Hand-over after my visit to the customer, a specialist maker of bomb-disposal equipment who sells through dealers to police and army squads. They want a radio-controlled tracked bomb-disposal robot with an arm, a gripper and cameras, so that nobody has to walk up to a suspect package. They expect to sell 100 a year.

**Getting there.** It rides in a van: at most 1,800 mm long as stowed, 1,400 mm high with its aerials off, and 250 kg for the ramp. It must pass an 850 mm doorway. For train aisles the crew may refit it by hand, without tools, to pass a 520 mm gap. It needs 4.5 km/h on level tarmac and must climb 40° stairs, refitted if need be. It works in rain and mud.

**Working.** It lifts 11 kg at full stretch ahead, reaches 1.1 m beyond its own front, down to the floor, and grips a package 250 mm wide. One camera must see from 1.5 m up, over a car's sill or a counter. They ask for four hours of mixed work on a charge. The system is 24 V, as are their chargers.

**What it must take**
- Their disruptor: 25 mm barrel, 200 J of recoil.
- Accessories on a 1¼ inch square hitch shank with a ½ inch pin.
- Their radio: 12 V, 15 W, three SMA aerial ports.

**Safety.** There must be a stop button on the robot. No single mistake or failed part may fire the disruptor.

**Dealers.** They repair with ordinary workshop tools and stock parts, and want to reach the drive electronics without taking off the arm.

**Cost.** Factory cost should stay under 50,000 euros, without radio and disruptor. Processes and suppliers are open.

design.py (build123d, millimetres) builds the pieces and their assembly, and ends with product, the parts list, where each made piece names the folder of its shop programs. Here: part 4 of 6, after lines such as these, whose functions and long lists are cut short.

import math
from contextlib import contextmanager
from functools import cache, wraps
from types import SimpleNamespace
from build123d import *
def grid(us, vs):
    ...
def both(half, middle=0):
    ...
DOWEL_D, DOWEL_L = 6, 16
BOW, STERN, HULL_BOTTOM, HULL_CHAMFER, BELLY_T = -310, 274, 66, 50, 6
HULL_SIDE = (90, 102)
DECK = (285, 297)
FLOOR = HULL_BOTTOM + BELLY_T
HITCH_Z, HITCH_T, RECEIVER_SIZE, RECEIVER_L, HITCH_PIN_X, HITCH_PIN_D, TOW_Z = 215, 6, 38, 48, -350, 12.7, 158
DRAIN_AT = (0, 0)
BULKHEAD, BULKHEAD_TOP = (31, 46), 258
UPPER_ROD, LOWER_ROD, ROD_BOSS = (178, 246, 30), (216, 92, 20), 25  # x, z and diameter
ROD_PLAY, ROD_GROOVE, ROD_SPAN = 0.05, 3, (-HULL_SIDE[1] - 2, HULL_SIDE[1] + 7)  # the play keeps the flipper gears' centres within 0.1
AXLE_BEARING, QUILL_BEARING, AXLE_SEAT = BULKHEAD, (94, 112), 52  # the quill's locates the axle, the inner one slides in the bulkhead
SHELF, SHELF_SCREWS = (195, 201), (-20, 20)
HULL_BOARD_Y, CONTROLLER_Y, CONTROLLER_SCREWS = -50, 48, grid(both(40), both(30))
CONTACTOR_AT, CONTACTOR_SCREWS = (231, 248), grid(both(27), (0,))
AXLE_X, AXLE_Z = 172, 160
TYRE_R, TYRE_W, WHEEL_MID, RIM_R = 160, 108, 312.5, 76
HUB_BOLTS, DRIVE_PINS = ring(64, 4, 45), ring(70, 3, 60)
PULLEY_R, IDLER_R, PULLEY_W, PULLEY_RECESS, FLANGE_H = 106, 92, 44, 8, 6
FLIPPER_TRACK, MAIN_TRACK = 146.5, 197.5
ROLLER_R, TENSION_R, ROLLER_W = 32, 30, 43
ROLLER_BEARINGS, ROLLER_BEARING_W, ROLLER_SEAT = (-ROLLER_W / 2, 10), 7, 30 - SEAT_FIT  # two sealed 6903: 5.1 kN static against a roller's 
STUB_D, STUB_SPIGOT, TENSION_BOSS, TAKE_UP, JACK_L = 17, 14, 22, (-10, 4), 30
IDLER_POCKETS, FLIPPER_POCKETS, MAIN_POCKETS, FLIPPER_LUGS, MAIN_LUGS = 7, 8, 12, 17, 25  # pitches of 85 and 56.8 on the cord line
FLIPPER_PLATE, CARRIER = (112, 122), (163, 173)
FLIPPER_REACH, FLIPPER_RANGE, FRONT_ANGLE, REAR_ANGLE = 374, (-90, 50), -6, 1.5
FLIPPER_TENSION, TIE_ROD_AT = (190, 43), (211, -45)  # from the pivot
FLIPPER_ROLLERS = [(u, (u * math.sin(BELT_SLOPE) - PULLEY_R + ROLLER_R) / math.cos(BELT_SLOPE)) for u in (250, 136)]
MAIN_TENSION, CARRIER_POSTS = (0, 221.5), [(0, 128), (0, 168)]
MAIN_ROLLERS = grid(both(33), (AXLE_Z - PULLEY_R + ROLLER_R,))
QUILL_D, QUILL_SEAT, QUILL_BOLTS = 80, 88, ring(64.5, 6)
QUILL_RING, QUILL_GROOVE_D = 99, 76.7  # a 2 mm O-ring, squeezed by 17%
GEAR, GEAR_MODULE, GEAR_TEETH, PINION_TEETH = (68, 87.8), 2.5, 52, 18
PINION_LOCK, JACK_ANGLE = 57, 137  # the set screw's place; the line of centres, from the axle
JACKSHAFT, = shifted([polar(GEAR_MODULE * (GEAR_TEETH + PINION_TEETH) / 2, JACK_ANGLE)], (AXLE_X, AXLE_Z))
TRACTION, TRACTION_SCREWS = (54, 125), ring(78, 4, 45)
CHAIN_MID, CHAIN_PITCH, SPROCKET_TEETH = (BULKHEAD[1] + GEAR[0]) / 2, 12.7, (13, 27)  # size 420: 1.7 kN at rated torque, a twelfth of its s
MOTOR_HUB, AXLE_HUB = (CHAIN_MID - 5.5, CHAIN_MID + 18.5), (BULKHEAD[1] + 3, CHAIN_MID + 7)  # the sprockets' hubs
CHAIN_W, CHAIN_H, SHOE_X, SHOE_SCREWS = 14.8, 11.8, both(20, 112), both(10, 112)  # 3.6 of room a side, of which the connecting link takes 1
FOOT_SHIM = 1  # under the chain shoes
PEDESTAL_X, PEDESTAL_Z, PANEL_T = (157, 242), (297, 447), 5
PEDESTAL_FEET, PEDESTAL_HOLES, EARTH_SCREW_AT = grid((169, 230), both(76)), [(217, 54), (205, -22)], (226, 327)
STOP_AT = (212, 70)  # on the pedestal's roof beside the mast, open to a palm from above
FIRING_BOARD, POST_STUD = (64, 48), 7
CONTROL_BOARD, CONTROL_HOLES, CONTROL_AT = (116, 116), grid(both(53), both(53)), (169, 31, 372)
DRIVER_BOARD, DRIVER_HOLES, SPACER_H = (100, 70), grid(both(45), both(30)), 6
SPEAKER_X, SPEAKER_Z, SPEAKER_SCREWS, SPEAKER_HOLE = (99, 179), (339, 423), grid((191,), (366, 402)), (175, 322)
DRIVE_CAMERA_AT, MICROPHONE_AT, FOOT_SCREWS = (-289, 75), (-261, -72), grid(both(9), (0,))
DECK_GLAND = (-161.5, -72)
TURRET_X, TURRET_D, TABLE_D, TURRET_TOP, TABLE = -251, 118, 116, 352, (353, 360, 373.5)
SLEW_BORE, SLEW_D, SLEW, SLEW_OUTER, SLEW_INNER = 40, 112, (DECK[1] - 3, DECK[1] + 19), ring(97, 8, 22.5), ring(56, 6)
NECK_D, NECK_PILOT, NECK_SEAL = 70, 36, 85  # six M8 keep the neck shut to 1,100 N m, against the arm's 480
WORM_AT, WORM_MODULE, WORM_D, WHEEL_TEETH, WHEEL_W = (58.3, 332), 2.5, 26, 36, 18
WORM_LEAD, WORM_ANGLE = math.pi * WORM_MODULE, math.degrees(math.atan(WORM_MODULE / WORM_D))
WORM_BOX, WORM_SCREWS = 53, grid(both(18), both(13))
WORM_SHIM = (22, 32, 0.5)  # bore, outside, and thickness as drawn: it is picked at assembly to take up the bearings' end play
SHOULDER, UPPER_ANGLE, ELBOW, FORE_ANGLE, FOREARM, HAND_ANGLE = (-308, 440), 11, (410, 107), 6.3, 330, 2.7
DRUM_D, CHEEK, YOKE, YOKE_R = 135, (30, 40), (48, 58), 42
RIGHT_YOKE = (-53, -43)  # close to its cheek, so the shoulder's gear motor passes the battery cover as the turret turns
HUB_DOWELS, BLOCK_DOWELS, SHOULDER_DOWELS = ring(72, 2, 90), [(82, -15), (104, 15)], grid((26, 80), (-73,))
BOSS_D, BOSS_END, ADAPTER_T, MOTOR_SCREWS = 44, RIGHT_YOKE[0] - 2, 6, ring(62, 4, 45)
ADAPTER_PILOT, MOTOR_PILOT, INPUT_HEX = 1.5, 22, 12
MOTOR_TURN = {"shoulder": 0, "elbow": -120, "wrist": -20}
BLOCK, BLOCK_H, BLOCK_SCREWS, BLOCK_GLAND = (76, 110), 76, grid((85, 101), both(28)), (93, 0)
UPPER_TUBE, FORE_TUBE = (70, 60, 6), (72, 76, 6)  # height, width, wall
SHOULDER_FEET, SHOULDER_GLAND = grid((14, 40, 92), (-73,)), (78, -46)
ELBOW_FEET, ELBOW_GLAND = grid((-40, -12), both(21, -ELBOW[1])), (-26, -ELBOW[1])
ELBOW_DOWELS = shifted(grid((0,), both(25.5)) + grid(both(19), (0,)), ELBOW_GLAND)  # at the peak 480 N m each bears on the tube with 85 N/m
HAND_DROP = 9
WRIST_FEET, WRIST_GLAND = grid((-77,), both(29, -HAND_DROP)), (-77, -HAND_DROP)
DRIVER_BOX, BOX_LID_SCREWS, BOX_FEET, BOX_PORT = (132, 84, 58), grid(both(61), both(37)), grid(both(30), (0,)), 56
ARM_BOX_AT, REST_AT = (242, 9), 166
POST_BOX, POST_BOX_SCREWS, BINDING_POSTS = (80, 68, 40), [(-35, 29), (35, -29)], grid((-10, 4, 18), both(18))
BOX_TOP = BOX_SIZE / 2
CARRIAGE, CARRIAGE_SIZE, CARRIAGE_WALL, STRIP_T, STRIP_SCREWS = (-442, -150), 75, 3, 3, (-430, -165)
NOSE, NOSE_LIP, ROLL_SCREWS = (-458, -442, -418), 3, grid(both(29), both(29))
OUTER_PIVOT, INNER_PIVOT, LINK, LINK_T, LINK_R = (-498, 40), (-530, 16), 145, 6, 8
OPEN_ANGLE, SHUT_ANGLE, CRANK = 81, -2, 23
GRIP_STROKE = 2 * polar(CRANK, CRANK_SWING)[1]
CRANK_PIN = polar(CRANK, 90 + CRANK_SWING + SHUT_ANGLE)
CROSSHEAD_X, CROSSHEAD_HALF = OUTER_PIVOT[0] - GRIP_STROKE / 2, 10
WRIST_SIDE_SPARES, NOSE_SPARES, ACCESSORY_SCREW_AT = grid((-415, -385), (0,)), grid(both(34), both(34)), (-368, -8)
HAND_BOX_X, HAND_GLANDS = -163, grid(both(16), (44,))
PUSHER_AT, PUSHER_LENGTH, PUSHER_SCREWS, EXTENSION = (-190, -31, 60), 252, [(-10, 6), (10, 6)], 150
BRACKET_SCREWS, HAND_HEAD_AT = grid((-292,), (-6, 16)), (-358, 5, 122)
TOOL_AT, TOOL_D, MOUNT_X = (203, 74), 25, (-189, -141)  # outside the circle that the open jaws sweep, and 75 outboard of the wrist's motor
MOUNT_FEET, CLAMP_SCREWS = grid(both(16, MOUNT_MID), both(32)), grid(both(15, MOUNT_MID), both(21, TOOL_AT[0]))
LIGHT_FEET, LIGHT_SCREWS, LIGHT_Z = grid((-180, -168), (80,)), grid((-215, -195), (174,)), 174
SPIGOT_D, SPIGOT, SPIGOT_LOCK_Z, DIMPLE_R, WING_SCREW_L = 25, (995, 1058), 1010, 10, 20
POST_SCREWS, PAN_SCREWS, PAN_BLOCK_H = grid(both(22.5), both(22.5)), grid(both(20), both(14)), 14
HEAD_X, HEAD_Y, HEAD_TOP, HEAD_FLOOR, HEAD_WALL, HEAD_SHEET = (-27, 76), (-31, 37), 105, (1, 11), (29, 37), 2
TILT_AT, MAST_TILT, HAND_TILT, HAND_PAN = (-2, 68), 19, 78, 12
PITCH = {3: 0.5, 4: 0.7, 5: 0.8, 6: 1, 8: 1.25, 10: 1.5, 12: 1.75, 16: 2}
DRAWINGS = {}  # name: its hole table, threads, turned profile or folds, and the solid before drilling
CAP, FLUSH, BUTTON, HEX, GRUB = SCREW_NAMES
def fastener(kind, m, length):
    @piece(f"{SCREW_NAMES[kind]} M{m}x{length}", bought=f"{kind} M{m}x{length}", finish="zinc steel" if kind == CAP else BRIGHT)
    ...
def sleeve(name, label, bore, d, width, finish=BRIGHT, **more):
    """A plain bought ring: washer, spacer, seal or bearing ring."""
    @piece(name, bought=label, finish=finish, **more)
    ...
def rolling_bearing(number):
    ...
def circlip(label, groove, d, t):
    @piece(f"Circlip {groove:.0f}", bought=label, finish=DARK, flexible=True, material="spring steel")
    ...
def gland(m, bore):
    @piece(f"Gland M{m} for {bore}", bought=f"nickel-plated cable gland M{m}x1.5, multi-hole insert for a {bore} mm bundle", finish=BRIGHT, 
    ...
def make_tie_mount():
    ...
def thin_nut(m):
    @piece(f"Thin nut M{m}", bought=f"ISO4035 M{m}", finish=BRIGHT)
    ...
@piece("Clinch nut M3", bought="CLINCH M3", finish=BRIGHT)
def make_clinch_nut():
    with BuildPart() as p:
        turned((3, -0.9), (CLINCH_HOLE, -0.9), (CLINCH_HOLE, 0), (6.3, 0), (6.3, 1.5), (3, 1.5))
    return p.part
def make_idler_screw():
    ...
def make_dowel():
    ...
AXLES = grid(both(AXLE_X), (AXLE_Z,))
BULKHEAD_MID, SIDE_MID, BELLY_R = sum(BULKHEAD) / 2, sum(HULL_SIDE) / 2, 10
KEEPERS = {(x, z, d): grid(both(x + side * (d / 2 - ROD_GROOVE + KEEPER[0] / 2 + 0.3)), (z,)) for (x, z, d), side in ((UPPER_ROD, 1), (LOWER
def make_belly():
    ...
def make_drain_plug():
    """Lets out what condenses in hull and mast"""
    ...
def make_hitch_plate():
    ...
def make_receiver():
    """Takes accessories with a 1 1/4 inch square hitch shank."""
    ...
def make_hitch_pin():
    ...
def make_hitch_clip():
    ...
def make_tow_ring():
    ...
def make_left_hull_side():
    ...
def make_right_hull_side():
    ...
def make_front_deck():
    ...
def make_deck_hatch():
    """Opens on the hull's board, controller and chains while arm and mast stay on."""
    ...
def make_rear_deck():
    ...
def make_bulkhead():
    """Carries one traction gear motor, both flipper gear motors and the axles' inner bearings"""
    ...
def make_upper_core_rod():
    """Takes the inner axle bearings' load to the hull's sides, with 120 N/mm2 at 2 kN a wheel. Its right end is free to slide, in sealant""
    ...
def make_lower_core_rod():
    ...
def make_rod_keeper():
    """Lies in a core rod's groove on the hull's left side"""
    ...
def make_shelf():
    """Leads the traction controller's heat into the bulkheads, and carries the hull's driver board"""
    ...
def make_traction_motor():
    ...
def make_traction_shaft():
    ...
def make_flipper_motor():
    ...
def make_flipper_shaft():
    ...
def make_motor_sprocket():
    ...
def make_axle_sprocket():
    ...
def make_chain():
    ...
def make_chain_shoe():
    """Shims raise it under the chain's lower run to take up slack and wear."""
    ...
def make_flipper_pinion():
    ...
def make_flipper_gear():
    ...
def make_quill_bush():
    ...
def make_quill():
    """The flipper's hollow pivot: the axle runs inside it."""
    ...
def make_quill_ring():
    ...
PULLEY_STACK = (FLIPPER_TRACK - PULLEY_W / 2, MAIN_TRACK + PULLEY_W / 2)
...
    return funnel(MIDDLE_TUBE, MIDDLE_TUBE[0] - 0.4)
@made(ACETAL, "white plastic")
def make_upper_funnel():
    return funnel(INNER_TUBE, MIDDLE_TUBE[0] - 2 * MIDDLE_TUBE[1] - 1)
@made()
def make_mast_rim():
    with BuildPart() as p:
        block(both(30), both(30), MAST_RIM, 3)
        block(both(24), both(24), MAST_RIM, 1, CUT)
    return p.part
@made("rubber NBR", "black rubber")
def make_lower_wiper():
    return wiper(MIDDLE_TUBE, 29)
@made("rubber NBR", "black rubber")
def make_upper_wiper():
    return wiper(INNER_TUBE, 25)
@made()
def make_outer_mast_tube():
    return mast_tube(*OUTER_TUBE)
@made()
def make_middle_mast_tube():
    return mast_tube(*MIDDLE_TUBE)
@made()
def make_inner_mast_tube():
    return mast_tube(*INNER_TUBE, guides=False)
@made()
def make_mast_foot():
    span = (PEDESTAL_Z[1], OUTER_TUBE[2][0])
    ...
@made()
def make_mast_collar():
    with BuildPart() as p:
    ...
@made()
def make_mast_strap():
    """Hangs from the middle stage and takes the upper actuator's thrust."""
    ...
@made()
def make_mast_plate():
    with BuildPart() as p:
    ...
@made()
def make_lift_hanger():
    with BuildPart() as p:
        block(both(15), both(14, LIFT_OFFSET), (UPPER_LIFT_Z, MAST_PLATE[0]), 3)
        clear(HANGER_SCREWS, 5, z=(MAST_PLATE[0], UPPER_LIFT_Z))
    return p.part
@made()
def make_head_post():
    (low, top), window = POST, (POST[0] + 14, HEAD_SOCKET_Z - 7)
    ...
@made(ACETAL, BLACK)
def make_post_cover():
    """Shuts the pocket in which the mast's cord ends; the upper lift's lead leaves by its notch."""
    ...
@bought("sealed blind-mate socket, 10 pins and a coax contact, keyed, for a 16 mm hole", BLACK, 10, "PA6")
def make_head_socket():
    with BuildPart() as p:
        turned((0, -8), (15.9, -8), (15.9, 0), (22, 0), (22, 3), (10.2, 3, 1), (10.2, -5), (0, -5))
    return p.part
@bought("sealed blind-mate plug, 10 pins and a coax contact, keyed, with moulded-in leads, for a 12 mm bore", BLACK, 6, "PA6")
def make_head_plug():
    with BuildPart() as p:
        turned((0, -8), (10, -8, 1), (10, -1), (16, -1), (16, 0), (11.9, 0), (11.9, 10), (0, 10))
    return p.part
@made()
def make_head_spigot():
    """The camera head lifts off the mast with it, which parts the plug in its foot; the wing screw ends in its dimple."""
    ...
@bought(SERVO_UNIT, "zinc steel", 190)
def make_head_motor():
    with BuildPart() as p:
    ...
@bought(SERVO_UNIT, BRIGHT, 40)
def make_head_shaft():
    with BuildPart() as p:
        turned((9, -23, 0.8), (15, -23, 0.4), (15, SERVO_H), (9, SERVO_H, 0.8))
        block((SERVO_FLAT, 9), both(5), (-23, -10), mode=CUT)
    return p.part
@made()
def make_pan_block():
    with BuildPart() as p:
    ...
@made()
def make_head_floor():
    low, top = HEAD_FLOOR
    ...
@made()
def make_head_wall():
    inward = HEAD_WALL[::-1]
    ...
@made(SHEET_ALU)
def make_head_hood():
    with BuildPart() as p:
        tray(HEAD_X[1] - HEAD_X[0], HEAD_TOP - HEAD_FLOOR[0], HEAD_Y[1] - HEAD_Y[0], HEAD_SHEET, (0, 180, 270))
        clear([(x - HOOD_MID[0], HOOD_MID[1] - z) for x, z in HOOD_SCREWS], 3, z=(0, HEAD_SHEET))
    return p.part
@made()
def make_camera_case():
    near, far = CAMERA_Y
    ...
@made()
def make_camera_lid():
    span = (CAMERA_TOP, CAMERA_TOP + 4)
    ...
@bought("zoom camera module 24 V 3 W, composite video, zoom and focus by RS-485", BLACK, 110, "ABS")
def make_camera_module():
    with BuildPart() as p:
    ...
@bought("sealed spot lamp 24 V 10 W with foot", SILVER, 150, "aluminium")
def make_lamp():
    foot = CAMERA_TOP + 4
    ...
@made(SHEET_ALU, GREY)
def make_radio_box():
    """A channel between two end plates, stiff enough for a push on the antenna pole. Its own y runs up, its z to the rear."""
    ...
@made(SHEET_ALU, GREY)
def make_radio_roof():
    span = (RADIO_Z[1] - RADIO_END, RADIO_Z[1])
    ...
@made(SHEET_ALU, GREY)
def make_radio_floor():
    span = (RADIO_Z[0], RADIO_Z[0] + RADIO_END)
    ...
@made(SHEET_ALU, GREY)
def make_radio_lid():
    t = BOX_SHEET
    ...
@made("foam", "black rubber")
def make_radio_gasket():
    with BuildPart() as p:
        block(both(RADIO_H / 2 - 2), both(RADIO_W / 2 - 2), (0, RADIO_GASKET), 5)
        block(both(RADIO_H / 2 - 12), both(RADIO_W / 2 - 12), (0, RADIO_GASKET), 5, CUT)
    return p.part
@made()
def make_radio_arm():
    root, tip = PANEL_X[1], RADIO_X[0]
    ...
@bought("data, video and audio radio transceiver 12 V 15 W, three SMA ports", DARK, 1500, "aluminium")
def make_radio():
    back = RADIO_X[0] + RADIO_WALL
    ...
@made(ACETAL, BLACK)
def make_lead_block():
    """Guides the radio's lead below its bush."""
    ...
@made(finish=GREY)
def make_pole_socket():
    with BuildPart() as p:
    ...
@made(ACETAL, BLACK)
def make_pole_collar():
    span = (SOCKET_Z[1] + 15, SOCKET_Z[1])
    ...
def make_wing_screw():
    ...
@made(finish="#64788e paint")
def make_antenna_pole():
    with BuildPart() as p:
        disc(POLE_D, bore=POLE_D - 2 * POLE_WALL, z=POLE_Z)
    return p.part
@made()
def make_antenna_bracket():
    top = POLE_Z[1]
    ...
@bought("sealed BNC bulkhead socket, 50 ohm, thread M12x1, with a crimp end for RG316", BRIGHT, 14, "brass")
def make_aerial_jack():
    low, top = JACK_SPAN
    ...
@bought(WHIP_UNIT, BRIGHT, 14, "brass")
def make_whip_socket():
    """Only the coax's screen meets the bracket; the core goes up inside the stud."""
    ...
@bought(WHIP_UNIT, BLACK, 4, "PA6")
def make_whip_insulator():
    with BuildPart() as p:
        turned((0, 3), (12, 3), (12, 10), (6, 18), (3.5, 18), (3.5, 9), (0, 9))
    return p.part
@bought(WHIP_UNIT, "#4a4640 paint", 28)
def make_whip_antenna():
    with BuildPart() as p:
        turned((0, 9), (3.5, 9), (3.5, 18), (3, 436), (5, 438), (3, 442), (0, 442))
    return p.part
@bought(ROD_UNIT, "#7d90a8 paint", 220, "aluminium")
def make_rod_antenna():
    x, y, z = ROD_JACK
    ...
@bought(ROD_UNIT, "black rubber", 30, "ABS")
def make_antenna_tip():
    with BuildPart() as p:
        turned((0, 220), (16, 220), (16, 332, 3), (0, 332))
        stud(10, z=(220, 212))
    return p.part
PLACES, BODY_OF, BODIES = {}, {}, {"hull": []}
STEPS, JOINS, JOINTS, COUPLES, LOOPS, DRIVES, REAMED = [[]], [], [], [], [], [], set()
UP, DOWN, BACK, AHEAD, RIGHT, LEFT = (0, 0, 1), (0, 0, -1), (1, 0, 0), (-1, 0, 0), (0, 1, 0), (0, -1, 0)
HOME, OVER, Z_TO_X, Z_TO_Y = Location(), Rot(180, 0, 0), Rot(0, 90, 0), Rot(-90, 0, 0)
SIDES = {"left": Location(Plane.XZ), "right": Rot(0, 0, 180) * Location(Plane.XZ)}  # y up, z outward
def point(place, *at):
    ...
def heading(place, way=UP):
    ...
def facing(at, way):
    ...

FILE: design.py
def copy_of(make, body, place):
    make()
    name = f"{make.title}-{sum(n.rpartition('-')[0] == make.title for n in PLACES) + 1}"
    PLACES[name], BODY_OF[name] = place, body
    BODIES.setdefault(body, []).append(name)
    return name


def step(names, way, **how):
    STEPS[-1].append({"put": names, **(how if {"path", "in_place"} & set(how) else {"from": way, "travel": 60, **how})})


def put(make, body, place=HOME, way=UP, join=None, **how):
    """Fits one copy; way is where it comes from, in its own coordinates."""
    name = copy_of(make, body, place)
    step([name], heading(place, way), **how)
    if join:
        JOINS.append([name, *join])
    return name


def put_unit(place, *parts, way=UP, **how):
    """Fits the parts (make, body) or (make, body, own place) of one bought unit."""
    names = [copy_of(make, body, place * (own[0] if own else HOME)) for make, body, *own in parts]
    step(names, heading(place, way), **how)
    return names


def put_bearing(number, place, housing, shaft_body, way=UP, **how):
    outer, inner = put_unit(place, *zip(rolling_bearing(number), (BODY_OF[housing], shaft_body)), way=way, **how)
    JOINS.append([outer, housing, "press"])
    return inner


def screws(kind, m, length, body, places, sunk=0):
    names = [copy_of(fastener(kind, m, length), body, place) for place in places]
    for way in sorted({tuple(heading(place)) for place in places}):
        step([n for n in names if tuple(heading(PLACES[n])) == way], way, travel=length + sunk + 2)

def fix(name, kind, m, length, tag=""):
    """Screws in those clearance holes of a copy that have this size and tag."""
    holes = [h for h in DRAWINGS[name.rpartition("-")[0]].holes if h.screw == (m, tag)]
    sunk = holes[0].sink[1] if holes[0].sink else 0
    screws(kind, m, length, BODY_OF[name], [PLACES[name] * facing(h.at + h.way * sunk, -h.way) for h in holes], sunk)


def dowel(name, into, holes=slice(None)):
    """Drives dowels through a copy's dowel holes into the copy behind it, once the two are lined up on slip pins, screwed down and reamed through as one."""
    REAMED.add((name.rpartition("-")[0], into.rpartition("-")[0]))
    for hole in [h for h in DRAWINGS[name.rpartition("-")[0]].holes if h.screw == "dowel"][holes]:
        pin = put(make_dowel, BODY_OF[name], PLACES[name] * facing(hole.at, -hole.way), join=(into, "press"), travel=DOWEL_L + 2)
        JOINS.append([pin, name, "press"])


def mount(make, body, place, way, kind, m, length, tag="", **how):
    name = put(make, body, place, way, **how)
    fix(name, kind, m, length, tag)
    return name


def mount_board(make, holes, body, place):
    spacer = sleeve("Board spacer", "nylon spacer 3.2 x 6 x 6", 3.2, 6, SPACER_H, "white plastic", material="PA6")
    step([copy_of(spacer, body, place * Pos(*h, -SPACER_H)) for h in holes], heading(place))
    return mount(make, body, place, UP, BUTTON, 3, 12)


@contextmanager
def group(name, way, travel=150, **how):
    """What is fitted inside is built on the bench, and goes on as one."""
    STEPS.append([])
    yield
    steps = STEPS.pop()
    STEPS[-1].append({"group": name, "steps": steps})
    step(["@" + name], way, **(how or {"travel": travel}))


def joint(name, on, place, span=None, kind="hinge", moves=None, **more):
    """A joint about or along the z of that place."""
    JOINTS.append({"name": name, "type": kind, "on": on, "moves": moves or name, "at": point(place), "axis": heading(place), **({"range": span} if span else {}), **more})


def drive(name, by, rated, peak, speed, **more):
    DRIVES.append({"joint": name, "by": by[:2], "rated": rated, "peak": peak, "speed": speed, "brake": True, **more})


FLIPPERS = {"front": (SIDES["right"], FRONT_ANGLE, ("right", "left")), "rear": (SIDES["left"], REAR_ANGLE, ("left", "right"))}
NAMED = {}  # copies that a later step, a couple or a harness refers to


def fit_hull():
    belly = put(make_belly, "hull")
    walls = [put(make, "hull", side, join=(belly, "weld")) for make, side in zip((make_left_hull_side, make_right_hull_side), SIDES.values())]  # TIG
    for wall in walls:
        for axle in AXLES:
            put(make_quill_bush, "hull", PLACES[wall] * Pos(*axle), join=(wall, "press"))
    with group("hitch", AHEAD, 40):
        plate = put(make_hitch_plate, "hull")
        put(make_receiver, "hull", Pos(0, 0, HITCH_Z), AHEAD, join=(plate, "weld"))  # TIG
    fix(plate, BUTTON, 6, 12)
    mount(make_tow_ring, "hull", HOME, AHEAD, BUTTON, 6, 10)
    at = Pos(HITCH_PIN_X, 0, HITCH_Z)
    put(make_hitch_clip, "hitch pin", at, join=(put(make_hitch_pin, "hitch pin", at, LEFT, travel=70), "clamp"), travel=30)
    joint("hitch pin", "hull", at * Z_TO_Y, slack=True)


def fit_bulkhead(hand):
    with group(hand + " bulkhead", heading(SIDES[hand]), 60):
        wall = put(make_bulkhead, "hull", SIDES[hand])
        for end, axle in zip(FLIPPERS, AXLES if hand == "left" else AXLES[::-1]):
            _, NAMED[end, hand, "bearing"] = put_unit(SIDES[hand] * Pos(*axle, AXLE_BEARING[0]), *zip(rolling_bearing(21304), ("hull", f"{end} {hand} axle")))
    return wall


def fit_core_rods(make, rod):
    side, (x, z, _) = SIDES["left"], rod
    for at, keeper in zip(grid(both(x), (z,)), KEEPERS[rod]):
        put(make, "hull", side * Pos(*at), travel=230)
        mount(make_rod_keeper, "hull", side * Pos(*keeper, HULL_SIDE[1]), BACK if keeper[0] > at[0] else AHEAD, BUTTON, 5, 10, travel=10)


def fit_drive_core():
    """The left motor drives the rear left axle, the right motor the front right one."""
    shim = sleeve("Foot shim", "laminated shim 6.4 x 14 x 1", 6.4, 14, FOOT_SHIM)
    put(make_drain_plug, "hull", Pos(*DRAIN_AT, HULL_BOTTOM) * OVER)
    for side in SIDES.values():
        step([copy_of(shim, "hull", Pos(point(side, x, FLOOR, CHAIN_MID))) for x in SHOE_SCREWS], UP)
        put(make_chain_shoe, "hull", side, RIGHT)
    fix("Belly-1", BUTTON, 6, 16)
    with group("drive core", UP, 230):
        walls = [fit_bulkhead("left")]
        for end, (side, angle, *_) in FLIPPERS.items():
            mesh = JACK_ANGLE + 180 + 180 / PINION_TEETH + (JACK_ANGLE - angle) * GEAR_TEETH / PINION_TEETH
            NAMED[end, "motor"] = put_unit(side * Pos(*JACKSHAFT), (make_flipper_motor, "hull"), (make_flipper_shaft, f"{end} jackshaft", Rot(0, 0, mesh)),
                                           way=UP if end == "front" else DOWN)
            joint(f"{end} jackshaft", "hull", side * Pos(*JACKSHAFT))
        fix(walls[0], CAP, 6, 20, "flipper")
        walls.append(fit_bulkhead("right"))
        fix(walls[1], CAP, 6, 20, "flipper")
        for end in FLIPPERS:
            for flip in (HOME, OVER):
                at = PLACES[NAMED[end, "motor"][1]] * flip
                NAMED[end, "pinion"] = put(make_flipper_pinion, f"{end} jackshaft", at)
                screws(GRUB, 5, 6, f"{end} jackshaft", [at * facing((-16, 0, PINION_LOCK), AHEAD)])
        for wall, (hand, side) in zip(walls, SIDES.items()):
            at, body = side * Pos(*TRACTION), f"{hand} motor"
            NAMED[hand, "motor"] = put_unit(at, (make_traction_motor, "hull"), (make_traction_shaft, body), way=DOWN, travel=140)
            fix(wall, CAP, 6, 20, "traction")
            NAMED[hand, "sprocket"] = put(make_motor_sprocket, body, at)
            screws(GRUB, 5, 6, body, [at * facing((-14.5, 0, MOTOR_HUB[1] - 6), AHEAD)])
            joint(body, "hull", at)
    fit_core_rods(make_lower_core_rod, LOWER_ROD)


def lock_drive_core():
    """The upper rods go in over the gears and sprockets; set screws then hold the core midway between the gears."""
    x, z, d = UPPER_ROD
    fit_core_rods(make_upper_core_rod, UPPER_ROD)
    screws(GRUB, 6, 8, "hull", [Pos(*at, z + (d - ROD_PLAY) / 2 + 8) for at in grid(both(x), both(BULKHEAD_MID))])


def fit_roller(name, on, at, tension, upright):
    """A roller on its stub; at lies on the plate's outer face, and upright is the plate's frame."""
    middle, thick = at * Pos(0, 0, ROLLER_MID), FLIPPER_PLATE[1] - FLIPPER_PLATE[0]
    stub = put(make_roller_stub, on, at)
    put(make_stub_bolt, on, at * Pos(0, 0, -thick) * OVER, travel=22)
    with group(name, heading(at), 60):
        roller = put(make_tension_roller if tension else make_track_roller, name, middle)
        for z, way in zip(ROLLER_BEARINGS, (DOWN, UP)):
            put_bearing(6903, middle * Pos(0, 0, z), roller, on, way)
    put(circlip("circlip DIN 471 17x1", 16.2, 21, 1), on, at * Pos(0, 0, STUB_CLIP), join=(stub, "snap"), travel=10)
    if tension:
        put(make_roller_cap, name, middle * Pos(0, 0, ROLLER_W / 2), join=(roller, "press"))
        jack = Location(Plane(point(at, 0, 0, -thick / 2), x_dir=heading(upright, BACK), z_dir=heading(upright, RIGHT)))
        screws(GRUB, 6, JACK_L, on, [jack * Pos(0, 0, (STUB_SPIGOT - 0.05) / 2 + JACK_L)])
        put(thin_nut(6), on, jack * Pos(0, 0, TENSION_BOSS), travel=20)
    joint(name, on, middle)


def fit_idler(name, on, at):
    middle, (inner, outer) = at * Pos(0, 0, ROLLER_MID), IDLER_BEARINGS
    put(sleeve("Idler washer", "spacer ring 20 x 26 x 5", 20.05, 26, 5), on, at)
    with group(name, heading(at), 60):
        wheel = put(make_idler, name, middle)
        put_bearing(6004, middle * Pos(0, 0, inner), wheel, on, DOWN)
        put(sleeve("Idler spacer", "spacer ring 20 x 26 x 11", 20.05, 26, 11), on, middle * Pos(0, 0, inner + 12))
        put_bearing(6004, middle * Pos(0, 0, outer), wheel, on)
    put(sleeve("Idler shim", "shim ring DIN 988 20 x 26 x 0.5", 20.05, 26, 0.5), on, middle * Pos(0, 0, outer + 12))  # the head clamps the rings before the shoulder seats
    put(make_idler_screw, on, at * Pos(0, 0, 0.5), travel=70)
    put(thin_nut(16), on, at * Pos(0, 0, -18), DOWN, travel=12)
    put(make_idler_cap, name, middle * Pos(0, 0, PULLEY_W / 2), join=(wheel, "press"))
    joint(name, on, middle)
    return wheel

def flipper_pivot(end):
    side, angle, _ = FLIPPERS[end]
    return side * Pos(AXLE_X, AXLE_Z) * Rot(0, 0, angle)


def fit_axles(end):
    """Quill, bearing and axle go in from outside as one, through the gear and the sprocket."""
    (side, _, hands), body, pivot = FLIPPERS[end], f"{end} flippers", flipper_pivot(end)
    for hand, flip in zip(hands, (HOME, OVER)):
        axle, seat, at = f"{end} {hand} axle", pivot * flip, pivot * Rot(0, 0, AXLE_TURN[end]) * flip
        NAMED[end, "gear"] = put(make_flipper_gear, body, seat, path=[heading(seat, (0, 0, CHAIN_MID - sum(GEAR) / 2)), heading(side, (22, 22, 0)), (0, 0, 190)])
        if hand == hands[0]:
            way_in = [heading(side, (11, 0, 0)), (0, 0, 190)]
            put(sleeve("Sprocket spacer", "spacer ring 25 x 29 x 3", 25, 29, 3), axle, at * Pos(0, 0, AXLE_BEARING[1]), path=[heading(at, (0, 0, 6)), *way_in])
            NAMED[end, "sprocket"] = put(make_axle_sprocket, axle, at, path=way_in)
        with group(axle, heading(at), 110):
            quill = put(make_quill, body, seat)
            put(make_quill_ring, body, seat * Pos(0, 0, QUILL_RING), DOWN, travel=20)
            bearing = put_bearing(22205, seat * Pos(0, 0, QUILL_BEARING[0]), quill, axle)
            NAMED[end, hand, "axle"] = shaft = put(make_axle, axle, at, join=(bearing, "press"), travel=100)
            put(circlip("circlip DIN 471 25x1.2", 23.9, 30.5, 1.2), axle, at * Pos(0, 0, QUILL_BEARING[0] - 1.2), DOWN, join=(shaft, "snap"), travel=75)
        JOINS.append([shaft, NAMED[end, hand, "bearing"], "glue"])
        put(circlip("circlip DIN 471 20x1.2", 19, 23.8, 1.2), axle, at * Pos(0, 0, AXLE_BEARING[0] - 1.2), DOWN, join=(shaft, "snap"), travel=7)


def fit_flippers(end):
    (side, angle, hands), body, pivot = FLIPPERS[end], f"{end} flippers", flipper_pivot(end)
    joint(body, "hull", pivot, [limit - angle for limit in FLIPPER_RANGE])
    lug = max((at.position for at in belt_places(FLIPPER_WHEELS, FLIPPER_LUGS, 180 + AXLE_TURN[end])), key=lambda at: at.X)
    idler_turn = math.degrees(math.atan2(lug.Y, lug.X - FLIPPER_REACH))
    for hand, flip, out in zip(hands, (HOME, OVER), (1, -1)):
        at, corner = pivot * Rot(0, 0, AXLE_TURN[end]) * flip, f"{end} {hand}"
        axle, shaft, on_plate = f"{corner} axle", NAMED[end, hand, "axle"], lambda uv: pivot * Pos(*uv) * flip * Pos(0, 0, FLIPPER_PLATE[1])
        with group(f"{corner} flipper", heading(at), 130):
            plate = put(make_flipper_plate, body, pivot * Pos(0, 0, out * sum(FLIPPER_PLATE) / 2))
            put(sleeve("Axle seal", "lip seal 30x42x7 NBR", 30, 42, 7, "black rubber", material="rubber"), body, on_plate((0, 0)) * Pos(0, 0, -7), join=(plate, "press"))
            idler = fit_idler(f"{corner} idler", body, on_plate((FLIPPER_REACH, 0)) * Rot(0, 0, out * idler_turn))
            for k, place in enumerate([FLIPPER_TENSION] + FLIPPER_ROLLERS):
                fit_roller(f"{corner} roller {k + 1}", body, on_plate(place), k == 0, pivot)
        screws(CAP, 8, 50, body, [on_plate(b) for b in QUILL_BOLTS])
        put(make_axle_key, axle, at, BACK, travel=8)
        pulleys = [put(make_flipper_pulley, axle, at * Pos(0, 0, FLIPPER_TRACK), travel=110)]
        put(make_pulley_spacer, axle, at)
        pulleys.append(put(make_track_pulley, axle, at * Pos(0, 0, MAIN_TRACK)))
        put(circlip("circlip DIN 471 25x1.2", 23.9, 30.5, 1.2), axle, at * Pos(0, 0, PULLEY_STACK[1]), join=(shaft, "snap"), travel=10)
        # The endless belts are laid over their wheels with the tension roller off, which is then refitted
        belt = put(make_flipper_track if end == "front" else make_rear_flipper_track, body, pivot * Pos(0, 0, out * FLIPPER_TRACK), in_place="wound")
        joint(axle, "hull", at * Pos(0, 0, sum(AXLE_BEARING) / 2))
        COUPLES.append({"follows": f"{corner} idler", "drive": axle, "between": [idler, pulleys[0]], "belt": belt})
        NAMED[end, hand, "pulley"] = pulleys[1]
        if out == 1:
            chain = put(make_chain, "hull", side, in_place="opened")
            COUPLES.append({"follows": f"{hand} motor", "drive": axle, "between": [NAMED[hand, "sprocket"], NAMED[end, "sprocket"]], "belt": chain})
            drive(axle, NAMED[hand, "motor"], 95, 135, 543)  # 45 degree stairs take 92 N m
    put(make_tie_rod, body, pivot * Pos(*TIE_ROD_AT), LEFT)
    screws(CAP, 8, 25, body, [pivot * Pos(*TIE_ROD_AT) * flip * Pos(0, 0, FLIPPER_PLATE[1]) for flip in (HOME, OVER)])
    COUPLES.append({"follows": f"{end} jackshaft", "drive": body, "ratio": -GEAR_TEETH / PINION_TEETH, "between": [NAMED[end, "pinion"], NAMED[end, "gear"]]})
    drive(body, NAMED[end, "motor"], 600, 690, 7)  # 239 N m x 52/18, less 3% in the mesh and 8% in the bushes, is 616; standing up with the payload takes 500


def fit_main_track(hand):
    side, (driven, trailing) = SIDES[hand], ("rear", "front") if hand == "left" else ("front", "rear")
    step([copy_of(make_carrier_post, "hull", side * Pos(*at)) for at in CARRIER_POSTS], heading(side), travel=130)
    with group(f"{hand} carrier", heading(side), 70):
        carrier = put(make_roller_carrier, "hull", side)
        for k, place in enumerate([MAIN_TENSION] + MAIN_ROLLERS):
            fit_roller(f"{hand} roller {k + 1}", "hull", side * Pos(*place, CARRIER[1]), k == 0, side)
    fix(carrier, FLUSH, 8, 80)
    belt = put(make_main_track, "hull", Pos(point(side, 0, 0, MAIN_TRACK)) * SIDES["left"], in_place="wound")  # laid over like the flipper belts
    COUPLES.insert(0, {"follows": f"{trailing} {hand} axle", "drive": f"{driven} {hand} axle",
                       "between": [NAMED[trailing, hand, "pulley"], NAMED[driven, hand, "pulley"]], "belt": belt})


def fit_wheel(end, hand):
    at, body = PLACES[NAMED[end, hand, "axle"]], f"{end} {hand} axle"
    locked = at * Rot(0, 0, 20 if end == "front" else -76)
    with group(f"{end} {hand} wheel", heading(at), 70):
        hub = put(make_wheel_hub, body, at)
        for pin in DRIVE_PINS:
            put(make_drive_pin, body, at * Pos(*pin, HUB_SPAN[0] - 14), DOWN, join=(hub, "press"))
        rim, NAMED[end, hand, "tyre"] = put_unit(at * Pos(0, 0, WHEEL_MID) * Rot(0, 0, -90 * (end == "rear")), (make_rim, body), (make_tyre, body))
        fix(rim, HEX, 8, 16)
    # The open lever spins the rod into the axle by hand; folded past centre, its cam draws the hub against the pulley
    lever, handle = put_unit(locked * Pos(0, 0, HUB_END), (make_release_lever, body), (make_release_grip, body), travel=115)
    JOINS.append([handle, lever, "press"])


SHELF_BOARD = Pos(0, HULL_BOARD_Y, SHELF[1] + SPACER_H) * Rot(0, 0, 180)
CONTROLLER = Pos(0, CONTROLLER_Y, SHELF[1])
CONTACTOR = SIDES["right"] * Pos(-CONTACTOR_AT[0], CONTACTOR_AT[1], HULL_SIDE[0]) * OVER
CONTROL = Location(Plane(CONTROL_AT, x_dir=RIGHT, z_dir=BACK))
TURRET = Pos(TURRET_X, 0, 0)
WORM = TURRET * SIDES["left"] * Pos(*WORM_AT)


def on_panel(at):
    return Location(Plane((PANEL_X[1], *at), x_dir=RIGHT, z_dir=BACK))


def put_gland(key, m, bore, body, place):
    NAMED[key] = put(gland(m, bore), body, place, travel=8)


def put_tie_mount(key, on, at, normal, along=BACK, frame=HOME):
    NAMED[key] = put(make_tie_mount, BODY_OF[on], frame * Location(Plane(at, x_dir=along, z_dir=normal)), join=(on, "glue"), travel=20)


def fit_hull_electrics():
    mount(make_shelf, "hull", HOME, UP, FLUSH, 4, 12, travel=100)
    NAMED["hull board"] = mount_board(make_driver_board, DRIVER_HOLES, "hull", SHELF_BOARD)
    mount(make_traction_controller, "hull", CONTROLLER, UP, BUTTON, 3, 8, travel=100)
    for end, x in zip(FLIPPERS, both(JACKSHAFT[0])):
        put_tie_mount(f"{end} left ear", "Bulkhead-1", (x, -BULKHEAD_MID, BULKHEAD_TOP), UP)
        put_tie_mount(f"{end} right ear", "Bulkhead-2", (x, BULKHEAD_MID, BULKHEAD_TOP), UP)
        put_tie_mount(f"{end} left wall", "Left hull side-1", (x, -HULL_SIDE[0], 268), RIGHT)
    for key, x, z in (("bow left wall", -190, 272), ("middle left wall", 0, 268), ("low left wall", -80, 252)):
        put_tie_mount(key, "Left hull side-1", (x, -HULL_SIDE[0], z), RIGHT)
    for key, x, z in (("bow right wall", -200, 270), ("middle right wall", 60, 265), ("rear right wall", 165, 269)):
        put_tie_mount(key, "Right hull side-1", (x, HULL_SIDE[0], z), LEFT)
    mount(make_contactor, "hull", CONTACTOR, LEFT, BUTTON, 4, 10)
    put_tie_mount("right bulkhead", "Bulkhead-2", (JACKSHAFT[0] + 15, BULKHEAD[1], BULKHEAD_TOP - 7), RIGHT)


def fit_turret():
    _, inner = put_unit(TURRET, (make_slew_ring_outer, "hull"), (make_slew_ring_inner, "turret"))
    put(make_wheel_seat, "turret", TURRET)
    wheel = put(make_worm_wheel, "turret", TURRET)
    housing = put(make_turret_housing, "hull", TURRET)
    fix("Front deck-1", CAP, 6, 20, "turret")
    worm = put(make_worm, "worm", WORM * Rot(0, 0, 180), travel=110, lead=WORM_LEAD, at=point(WORM))
    for flip in (HOME, OVER):
        JOINS.append([put_bearing(7201, WORM * flip * Pos(0, 0, WORM_BOX - 10), housing, "worm"), worm, "press"])
    far = WORM * OVER * Pos(0, 0, WORM_BOX)
    with group("worm cover", heading(far), 60):
        cover = put(make_worm_cover, "hull", far)
        put(sleeve("Worm shim", "shim ring DIN 988 22 x 32, 0.2 to 1 thick", *WORM_SHIM), "hull", far, DOWN, travel=10)
    fix(cover, CAP, 4, 12)
    motor = put_unit(WORM * Pos(0, 0, WORM_BOX), (make_turret_motor, "hull"), (make_turret_shaft, "worm"))
    fix(motor[0], CAP, 4, 50)
    put(sleeve("Turret seal", "lip seal 70x85x7 NBR", NECK_D, NECK_SEAL, 7, "black rubber", material="rubber"), "hull", TURRET * Pos(0, 0, TURRET_TOP - 7), join=(housing, "press"))
    table = put(make_turret_table, "turret", TURRET)
    fix(inner, CAP, 8, 60)
    bush = sleeve("Turret bush", "split rubber cable bush for a 24 mm hole, for 4 to 6 mm", 5, 26, 12, "black rubber", material="rubber")
    NAMED["turret port"] = put(bush, "turret", TURRET * Pos(0, 0, TABLE[2] - 14), join=(table, "press"))
    joint("turret", "hull", TURRET * Pos(0, 0, sum(SLEW) / 2), [-90, 90])
    joint("worm", "hull", WORM)
    COUPLES.append({"follows": "worm", "drive": "turret", "ratio": WHEEL_TEETH, "between": [worm, wheel]})
    drive("turret", motor, 165, 200, 11)  # slews the loaded arm up a 20 degree cross slope


def fit_deck():
    # Deck plates, battery tray, rear panel, cheeks and box lids are bedded in flange sealant, which is not drawn
    with group("front deck", UP, 60):
        deck = put(make_front_deck, "hull")
        put_gland("deck", 12, 4, "hull", Pos(*DECK_GLAND, DECK[1]) * Rot(0, 0, 30))
        fit_turret()
        put(make_drive_camera, "hull", Pos(*DRIVE_CAMERA_AT, DECK[1]), RIGHT)
        put_unit(Pos(*MICROPHONE_AT, DECK[1]), (make_microphone, "hull"), (make_windscreen, "hull"), way=LEFT)
        fix(deck, CAP, 4, 20)
    fix(deck, CAP, 5, 16, "rim")
    with group("rear deck", UP, 60):
        deck = put(make_rear_deck, "hull")
        put(make_pedestal, "hull")
        fix(deck, CAP, 6, 16)
        put_tie_mount("pedestal floor", "Pedestal-1", (225, -56, PEDESTAL_Z[0] + 10), UP, (1, 1, 0))
        NAMED["control board"] = mount_board(make_control_board, CONTROL_HOLES, "hull", CONTROL)
    fix(deck, CAP, 5, 16, "rim")
    mount(make_deck_hatch, "hull", HOME, UP, CAP, 5, 16, "rim")
    screws(CAP, 8, 10, "hull", [SIDES["left"] * Pos(*EARTH_SCREW_AT, HULL_SIDE[1])])  # takes an earthing strap while the disruptor is loaded
    put(make_stop_button, "hull", Pos(*STOP_AT, PEDESTAL_Z[1]))
    put_gland("speaker", 12, 3, "hull", facing((SPEAKER_HOLE[0], -HULL_SIDE[1], SPEAKER_HOLE[1]), LEFT))
    mount(make_speaker, "hull", HOME, LEFT, CAP, 5, 16)


# The arm's frames: x and y lie in the side view, z points to the robot's left.
AT_SHOULDER = SIDES["left"] * Pos(*SHOULDER)
UPPER = AT_SHOULDER * Rot(0, 0, UPPER_ANGLE)
AT_ELBOW = UPPER * Pos(*ELBOW)
FORE = AT_ELBOW * Rot(0, 0, 180 + FORE_ANGLE - UPPER_ANGLE)
WRIST_YOKE = FORE * Pos(FOREARM, 0) * Rot(0, 0, 180)
AT_WRIST = WRIST_YOKE * Rot(0, 0, HAND_ANGLE - FORE_ANGLE)
HAND = AT_WRIST * Pos(0, -HAND_DROP) * Z_TO_Y
ROLL = HAND * Z_TO_X
ARM_BOX = UPPER * Pos(*ARM_BOX_AT, UPPER_TUBE[1] / 2)
HAND_BOX = HAND * Pos(HAND_BOX_X, BOX_TOP, 0) * Z_TO_Y
POSTS = WRIST_YOKE * Pos(FOREARM / 2, 0, FORE_TUBE[1] / 2)
PUSHER = HAND * Location(Plane(PUSHER_AT, x_dir=RIGHT, z_dir=AHEAD))


def fit_input(name, at, body):
    """The wave generator on its own shaft and bearings in the drum cover."""
    rotor = name + " rotor"
    with group(name + " input", heading(at, DOWN), 50):
        cover = put(make_drum_cover, body, at)
        rings = [put_bearing(6802, at * Pos(0, 0, z), cover, rotor, way) for z, way in zip(INPUT_BEARINGS, (DOWN, UP))]
        shaft = put(make_input_shaft, rotor, at, travel=70)
        JOINS.extend([shaft, inner, "press"] for inner in rings)
        put(circlip("circlip DIN 471 15x1", 14.3, 18, 1), rotor, at * Pos(0, 0, INPUT_BEARINGS[0] - 1), DOWN, join=(shaft, "snap"), travel=35)
        put(make_wave_key, rotor, at, BACK, travel=20)
        wave = put(make_wave_generator, rotor, at)
        put(sleeve("Input washer", "hardened washer 5.3 x 20 x 2", 5.3, 20, 2), rotor, at * Pos(0, 0, WAVE[1]))
        screws(CAP, 5, 12, rotor, [at * Pos(0, 0, WAVE[1] + 2)])
    return wave


def fit_drum(name, at, body, yoke, yoke_body, make_left, make_right, way, foot_screw, link=None, dowels=()):
    """The reducer between its cheeks, built on the bench and screwed to its link."""
    with group(name + " drum", heading(at, way), 120):
        left = put(make_left, body, at)
        put_unit(at * Pos(0, 0, RING[0]), (sleeve("Joint bearing outer", RING_UNIT, 68.1, RING_D, 8), body), (sleeve("Joint bearing inner", RING_UNIT, 60, 68, 8), yoke_body), way=DOWN)
        mount(make_bearing_retainer, body, at, DOWN, FLUSH, 3, 12)
        NAMED[name, "hub"] = put(make_output_hub, yoke_body, yoke)
        cup = mount(make_flexspline, yoke_body, yoke, DOWN, CAP, 8, 16)
        drum = put(make_joint_drum, body, at, DOWN)
        fix(left, CAP, 4, 12)
        dowel(left, drum, slice(2))
        spline = put(make_circular_spline, body, at, DOWN)
        wave = fit_input(name, at, body)
        right = mount(make_right, body, at, DOWN, CAP, 6, 45, "spline")
    for side in (left, right):
        fix(side, CAP, 6, foot_screw)
        if dowels:
            dowel(side, link, slice(-len(dowels), None))
    joint(name + " rotor", yoke_body if name == "wrist" else body, at * Pos(0, 0, BOSS_END - 20))
    ratio, output = (161, spline) if name == "wrist" else (-160, cup)
    COUPLES.append({"follows": name + " rotor", "drive": name, "ratio": ratio, "between": [wave, output], "unit": True})


def fit_yoke(name, yoke, body, at, motor_body):
    """Joins two links by the yoke's plates, and adds the gear motor."""
    left = mount(make_left_yoke_plate, body, yoke, UP, CAP, 6, 12, "hub")
    fix(left, CAP, 8, 20, "block")
    dowel(left, NAMED[name, "hub"], slice(2))
    dowel(left, NAMED[name, "block"], slice(2, 4))
    with group(name + " yoke plate", RIGHT, 40):
        right = put(make_right_yoke_plate, body, yoke)
        put(make_yoke_bush, body, yoke, join=(right, "press"))
    fix(right, CAP, 6, 16)
    if motor_body == body:
        seat = yoke * Pos(0, 0, RIGHT_YOKE[0]) * Rot(0, 0, MOTOR_TURN[name])
        put(make_motor_spacer, body, seat, DOWN)
    else:
        seat = at * Pos(0, 0, BOSS_END + ADAPTER_PILOT) * Rot(0, 0, MOTOR_TURN[name])
        mount(make_motor_adapter, motor_body, seat, DOWN, FLUSH, 4, 12)
    face = seat * Pos(0, 0, -ADAPTER_T)
    shaft = Pos(face.position - at.position) * at
    make_motor, make_shaft = (make_shoulder_motor, make_shoulder_shaft) if name == "shoulder" else (make_joint_motor, make_joint_shaft)
    NAMED[name, "motor"] = motor = put_unit(HOME, (make_motor, motor_body, face), (make_shaft, name + " rotor", shaft), way=RIGHT, travel=30)
    fix(motor[0], CAP, 4, 45 if motor_body == body else 35)
    mount(make_joint_cap, body, yoke * Rot(0, 0, 180 * (name == "wrist")), UP, FLUSH, 3, 20)
    put_gland(name + " yoke", 20, 10 if name == "wrist" else 14, body, yoke * Pos(*BLOCK_GLAND, YOKE[1]))
    # 0.41 N m at the motor, through the worm (75%, or 72% at 16:1) and the gear set (70%). With 11 kg at full stretch the shoulder needs 465 N m, the elbow 270
    drive(name, motor, *((525, 610, 8) if name == "shoulder" else (410, 480, 11)))


def weld_link(name, make_tube, at, yokes):
    tube = put(make_tube, name, at)
    for pivot, yoke in yokes.items():
        NAMED[pivot, "block"] = put(make_yoke_block, name, yoke, AHEAD, join=(tube, "weld"))  # TIG
    return tube


def fit_box(name, make, body, at, ports, turn):
    box = mount(make, body, at, UP, FLUSH, 4, 10)
    bush = sleeve("Cable bush", "split rubber cable bush for a 12 mm hole, for 5 to 9 mm", 7, 13, 12, "black rubber", material="rubber")
    for k, x in enumerate(ports):
        NAMED[f"{name} port {k + 1}"] = put(bush, body, at * Pos(x, 0, BOX_FLOOR - 12), join=(box, "press"))
    NAMED[name + " board"] = mount_board(make_driver_board, DRIVER_HOLES, body, at * Pos(0, 0, BOX_FLOOR + SPACER_H) * Rot(0, 0, turn))


def fit_arm():
    # Near the ends of these ranges the arm can reach the flippers and the mast; the controller keeps it off them.
    joint("shoulder", "turret", AT_SHOULDER, [-2, 208], moves="upper arm", after={"elbow": -70})
    joint("elbow", "upper arm", AT_ELBOW, [-208, 2], moves="forearm", after={"shoulder": 60})
    joint("wrist", "forearm", AT_WRIST, [-86, 94], moves="hand", after={"shoulder": 60, "elbow": -90})
    fit_drum("shoulder", AT_SHOULDER, "turret", UPPER, "upper arm", make_shoulder_left_cheek, make_shoulder_right_cheek, RIGHT, 14, "Turret table-1", SHOULDER_DOWELS)
    with group("upper arm", UP, 100):
        upper = weld_link("upper arm", make_upper_arm_tube, UPPER, {"shoulder": UPPER})
        mount(make_arm_rest, "upper arm", UPPER, RIGHT, CAP, 4, 20)
    fit_yoke("shoulder", UPPER, "upper arm", AT_SHOULDER, "turret")
    fit_box("arm", make_arm_box, "upper arm", ARM_BOX, both(BOX_PORT), 180)
    put(make_arm_end_plug, "upper arm", UPPER, BACK, travel=50)
    fit_drum("elbow", AT_ELBOW, "upper arm", FORE, "forearm", make_elbow_left_cheek, make_elbow_right_cheek, RIGHT, 25, upper, ELBOW_DOWELS)
    with group("forearm", UP, 120):
        weld_link("forearm", make_forearm_tube, FORE, {"elbow": FORE, "wrist": WRIST_YOKE})
    fit_yoke("elbow", FORE, "forearm", AT_ELBOW, "upper arm")
    with group("wrist", heading(HAND, AHEAD), 60):
        tube = put(make_wrist_box, "hand", HAND)
        put(make_wrist_base, "hand", HAND, BACK, join=(tube, "weld"))  # TIG
        fit_drum("wrist", AT_WRIST, "hand", WRIST_YOKE, "forearm", make_wrist_left_cheek, make_wrist_right_cheek, BACK, 16)
    fit_yoke("wrist", WRIST_YOKE, "forearm", AT_WRIST, "forearm")
    for name, at, body, port in (("shoulder", AT_SHOULDER, "turret", SHOULDER_GLAND), ("elbow", AT_ELBOW, "upper arm", ELBOW_GLAND)):
        put_gland(name + " cheek", 20, 14, body, at * Pos(*port, CHEEK[1]))
    put_gland("wrist cheek", 16, 10, "hand", AT_WRIST * Pos(*WRIST_GLAND, CHEEK[1]) * Rot(0, 0, 30))
    put_gland("shoulder lead", 12, 6, "turret", AT_SHOULDER * Pos(*SHOULDER_GLAND, RIGHT_CHEEK[0]) * OVER)
    put_gland("elbow lead", 12, 6, "upper arm", UPPER * Pos(*ARM_PORTS[1], -UPPER_TUBE[1] / 2) * OVER)
    put_gland("wrist lead", 12, 6, "forearm", FORE * Pos(*FORE_GLAND, -FORE_TUBE[1] / 2) * OVER)
    put_tie_mount("forearm top", "Forearm tube-1", (120, FORE_TUBE[0] / 2, 18), RIGHT, (-1, 0, -2), WRIST_YOKE)
    with group("post box", LEFT, 50):
        box = mount(make_post_box, "forearm", POSTS, UP, BUTTON, 4, 6, "spare")
        NAMED["posts"] = [put(make_black_post if k // 2 == 1 else make_red_post, "forearm", POSTS * Pos(*at, POST_BOX[2]), travel=20) for k, at in enumerate(BINDING_POSTS)]
        NAMED["firing board"] = put(make_firing_board, "forearm", POSTS * Pos(0, 0, POST_BOX[2] - POST_STUD) * OVER)
        JOINS.extend([NAMED["firing board"], post, "solder"] for post in NAMED["posts"])
    fix(box, CAP, 4, 45)


def fit_carriage():
    joint("extension", "hand", ROLL * Pos(0, 0, sum(CARRIAGE) / 2) * OVER, [0, EXTENSION], "slide", "carriage")
    joint("hand roll", "carriage", ROLL * Pos(0, 0, NOSE[1]), moves="palm")
    joint("grip", "palm", ROLL * Pos(0, 0, NOSE[1]), [0, GRIP_STROKE], "slide", "crosshead")
    joint("grip screw", "carriage", ROLL * Pos(0, 0, GRIP_FACE + 10))
    with group("carriage", heading(HAND, AHEAD), 300):
        nose = mount(make_nose, "carriage", HAND, UP, BUTTON, 4, 6, "spare")
        rings = [put_bearing(6005, ROLL * Pos(0, 0, NOSE[0] + NOSE_LIP), nose, "palm")]
        put(sleeve("Spindle spacer", "spacer ring 41 x 47 x 13", 41, 46.9, 13), "carriage", ROLL * Pos(0, 0, NOSE[0] + NOSE_LIP + 12))
        put(sleeve("Spindle sleeve", "spacer ring 25 x 31 x 13", 25.1, 31, 13), "palm", ROLL * Pos(0, 0, NOSE[0] + NOSE_LIP + 12))  # both bearings share the grip's thrust
        rings.append(put_bearing(6005, ROLL * Pos(0, 0, NOSE[2] - 12), nose, "palm"))
        spindle = put(make_spindle, "palm", ROLL, DOWN, travel=70)
        JOINS.extend([spindle, inner, "press"] for inner in rings)
        put(circlip("circlip DIN 471 25x1.2", 23.9, 30.5, 1.2), "palm", ROLL * Pos(0, 0, NOSE[2]), join=(spindle, "snap"), travel=25)
        motor = put_unit(ROLL, (make_roll_motor, "carriage"), (make_roll_output, "palm"))
        fix(motor[0], CAP, 5, 16)
        with group("grip drive", heading(ROLL), 60):
            plate = put(make_grip_plate, "carriage", ROLL)
            grip = put_unit(ROLL, (make_grip_motor, "carriage"), (make_grip_screw, "grip screw"))
            fix(plate, FLUSH, 4, 12, "motor")
        fix(plate, CAP, 4, 12)
        rod = put(make_draw_rod, "crosshead", ROLL, DOWN, travel=110)
        mount(make_crosshead, "crosshead", HAND * Pos(CROSSHEAD_X, 0, 0), AHEAD, FLUSH, 8, 35)
        put(make_carriage, "carriage", HAND, BACK, travel=220)
        for turn in range(0, 360, 90):
            fix(mount(make_slide_strip, "carriage", HAND * Rot(turn, 0, 0), UP, FLUSH, 3, 10, "front"), FLUSH, 3, 6, "rear")
    pusher = put_unit(PUSHER, (make_pusher_body, "hand"), (make_pusher_rod, "carriage"), (make_pusher_motor, "hand"), way=LEFT)
    fix(pusher[0], CAP, 4, 30)
    fix(nose, BUTTON, 8, 30)
    COUPLES.append({"follows": "grip screw", "drive": "grip", "ratio": -360 / PITCH[10], "between": [grip[1], rod]})
    drive("extension", pusher, 400, 600, 20)
    drive("hand roll", motor, 25, 50, 48)
    drive("grip", grip, 4300, 4500, 5.25, **{"with": "hand roll"})


def fit_finger(hand, side):
    crank, inner, finger = f"{hand} crank link", f"{hand} inner link", f"{hand} finger"
    outer_at, inner_at = (side * Pos(*at) * Rot(0, 0, 180 - OPEN_ANGLE) for at in (OUTER_PIVOT, INNER_PIVOT))
    tips = [at * Pos(LINK, 0) for at in (outer_at, inner_at)]
    above, below = Pos(0, 0, LINK_Z), Pos(0, 0, -LINK_Z - LINK_T)
    link = put(make_crank_link, crank, outer_at * above)
    pin = put(sleeve("Crank pin", "hardened dowel pin 10 x 70, 0.04 oversize", 0, 10.04, 70), crank, outer_at * Pos(*CRANK_PIN, -35), join=(link, "press"), travel=75)
    put(make_crank_link, crank, outer_at * below, DOWN, join=(pin, "press"))
    put(make_inner_link, inner, inner_at * above)
    put(make_inner_link, inner, inner_at * below, DOWN)
    at = tips[1] * Rot(0, 0, OPEN_ANGLE - 180)
    put(make_finger_pad, finger, at, LEFT, join=(put(make_finger, finger, at, AHEAD), "glue"))
    for body, place in zip(("palm", "palm", finger, finger), [outer_at, inner_at] + tips):
        put(make_link_pin, body, place, travel=80)
        put(circlip("DIN6799 6", 6, 12, 0.7), body, place * Pos(0, 0, -PIN_GRIP - 0.75), AHEAD, travel=10)
    joint(crank, "palm", outer_at)
    joint(inner, "palm", inner_at)
    joint(finger, crank, tips[0])
    LOOPS.append({"type": "slot", "between": ["crosshead", crank], "at": point(outer_at, *CRANK_PIN), "axis": heading(side), "along": heading(side, RIGHT)})
    LOOPS.append({"between": [inner, finger], "at": point(tips[1]), "axis": heading(side)})

def fit_hand():
    fit_carriage()
    mount(make_palm, "palm", HAND, AHEAD, CAP, 8, 60)
    fit_finger("right", HAND)
    fit_finger("left", HAND * OVER)
    mount(make_side_pad, "hand", HAND, LEFT, CAP, 5, 30)
    fix("Wrist box-1", BUTTON, 4, 5, "spare")
    fit_box("hand", make_hand_box, "hand", HAND_BOX, [BOX_PORT], 0)
    put_tie_mount("hand top", "Wrist box-1", (-350, 36, BOX_TOP), UP, (1, 2, 0), HAND)
    for k, at in enumerate(HAND_GLANDS):
        put_gland(f"hand box {k + 1}", 12, 4, "hand", HAND_BOX * facing((-DRIVER_BOX[0] / 2, *at), AHEAD))
    dowel(mount(make_tool_mount, "hand", HAND, UP, CAP, 5, 12), "Wrist box-1")
    with group("tool", heading(HAND), 60):
        barrel = HAND * Pos(0, *TOOL_AT) * Z_TO_X
        tool = put(make_disruptor, "hand", barrel)
        liner = put(make_recoil_liner, "hand", barrel, DOWN, join=(tool, "clamp"), travel=520)
        collar, _ = put_unit(barrel, (make_recoil_collar, "hand"), (make_recoil_buffer, "hand"), way=DOWN, travel=340)
        JOINS.append([collar, tool, "clamp"])
    put(make_tool_clamp, "hand", HAND, join=(liner, "clamp"))
    for at in CLAMP_SCREWS:
        put(make_brake_spring, "hand", HAND * Pos(*at, CLAMP_TOP))
        put(make_brake_screw, "hand", HAND * Pos(*at, CLAMP_SPLIT[0]), travel=45)
    bracket = mount(make_light_bracket, "hand", HAND, UP, CAP, 4, 12)
    put_unit(HAND, (make_aiming_light, "hand"), (make_light_bezel, "hand", Pos(0, LIGHT_Y, LIGHT_Z) * Z_TO_X), way=RIGHT)
    fix(bracket, CAP, 4, 12, "light")
    with group("head bracket", heading(HAND), 60):
        stand = put(make_head_bracket, "hand", HAND)
        put(make_wing_screw, "hand", HAND * Pos(*ACCESSORY_SCREW_AT, HAND_HEAD_AT[2] - PAN_BLOCK_H - WING_SCREW_L) * OVER)  # for an accessory under the camera
    fix(stand, CAP, 5, 12)
    fit_head("hand", "hand", HAND_HEAD, HAND_PAN, HAND_TILT, [-20 - HAND_PAN, 160 - HAND_PAN])


def camera_place(head, tilt):
    return head * Pos(TILT_AT[0], 0, TILT_AT[1]) * Rot(0, -tilt, 0)


PAN_MOTOR, TILT_MOTOR = Pos(0, 0, HEAD_FLOOR[1]), Pos(TILT_AT[0], HEAD_WALL[0], TILT_AT[1]) * Rot(90, 0, 0)
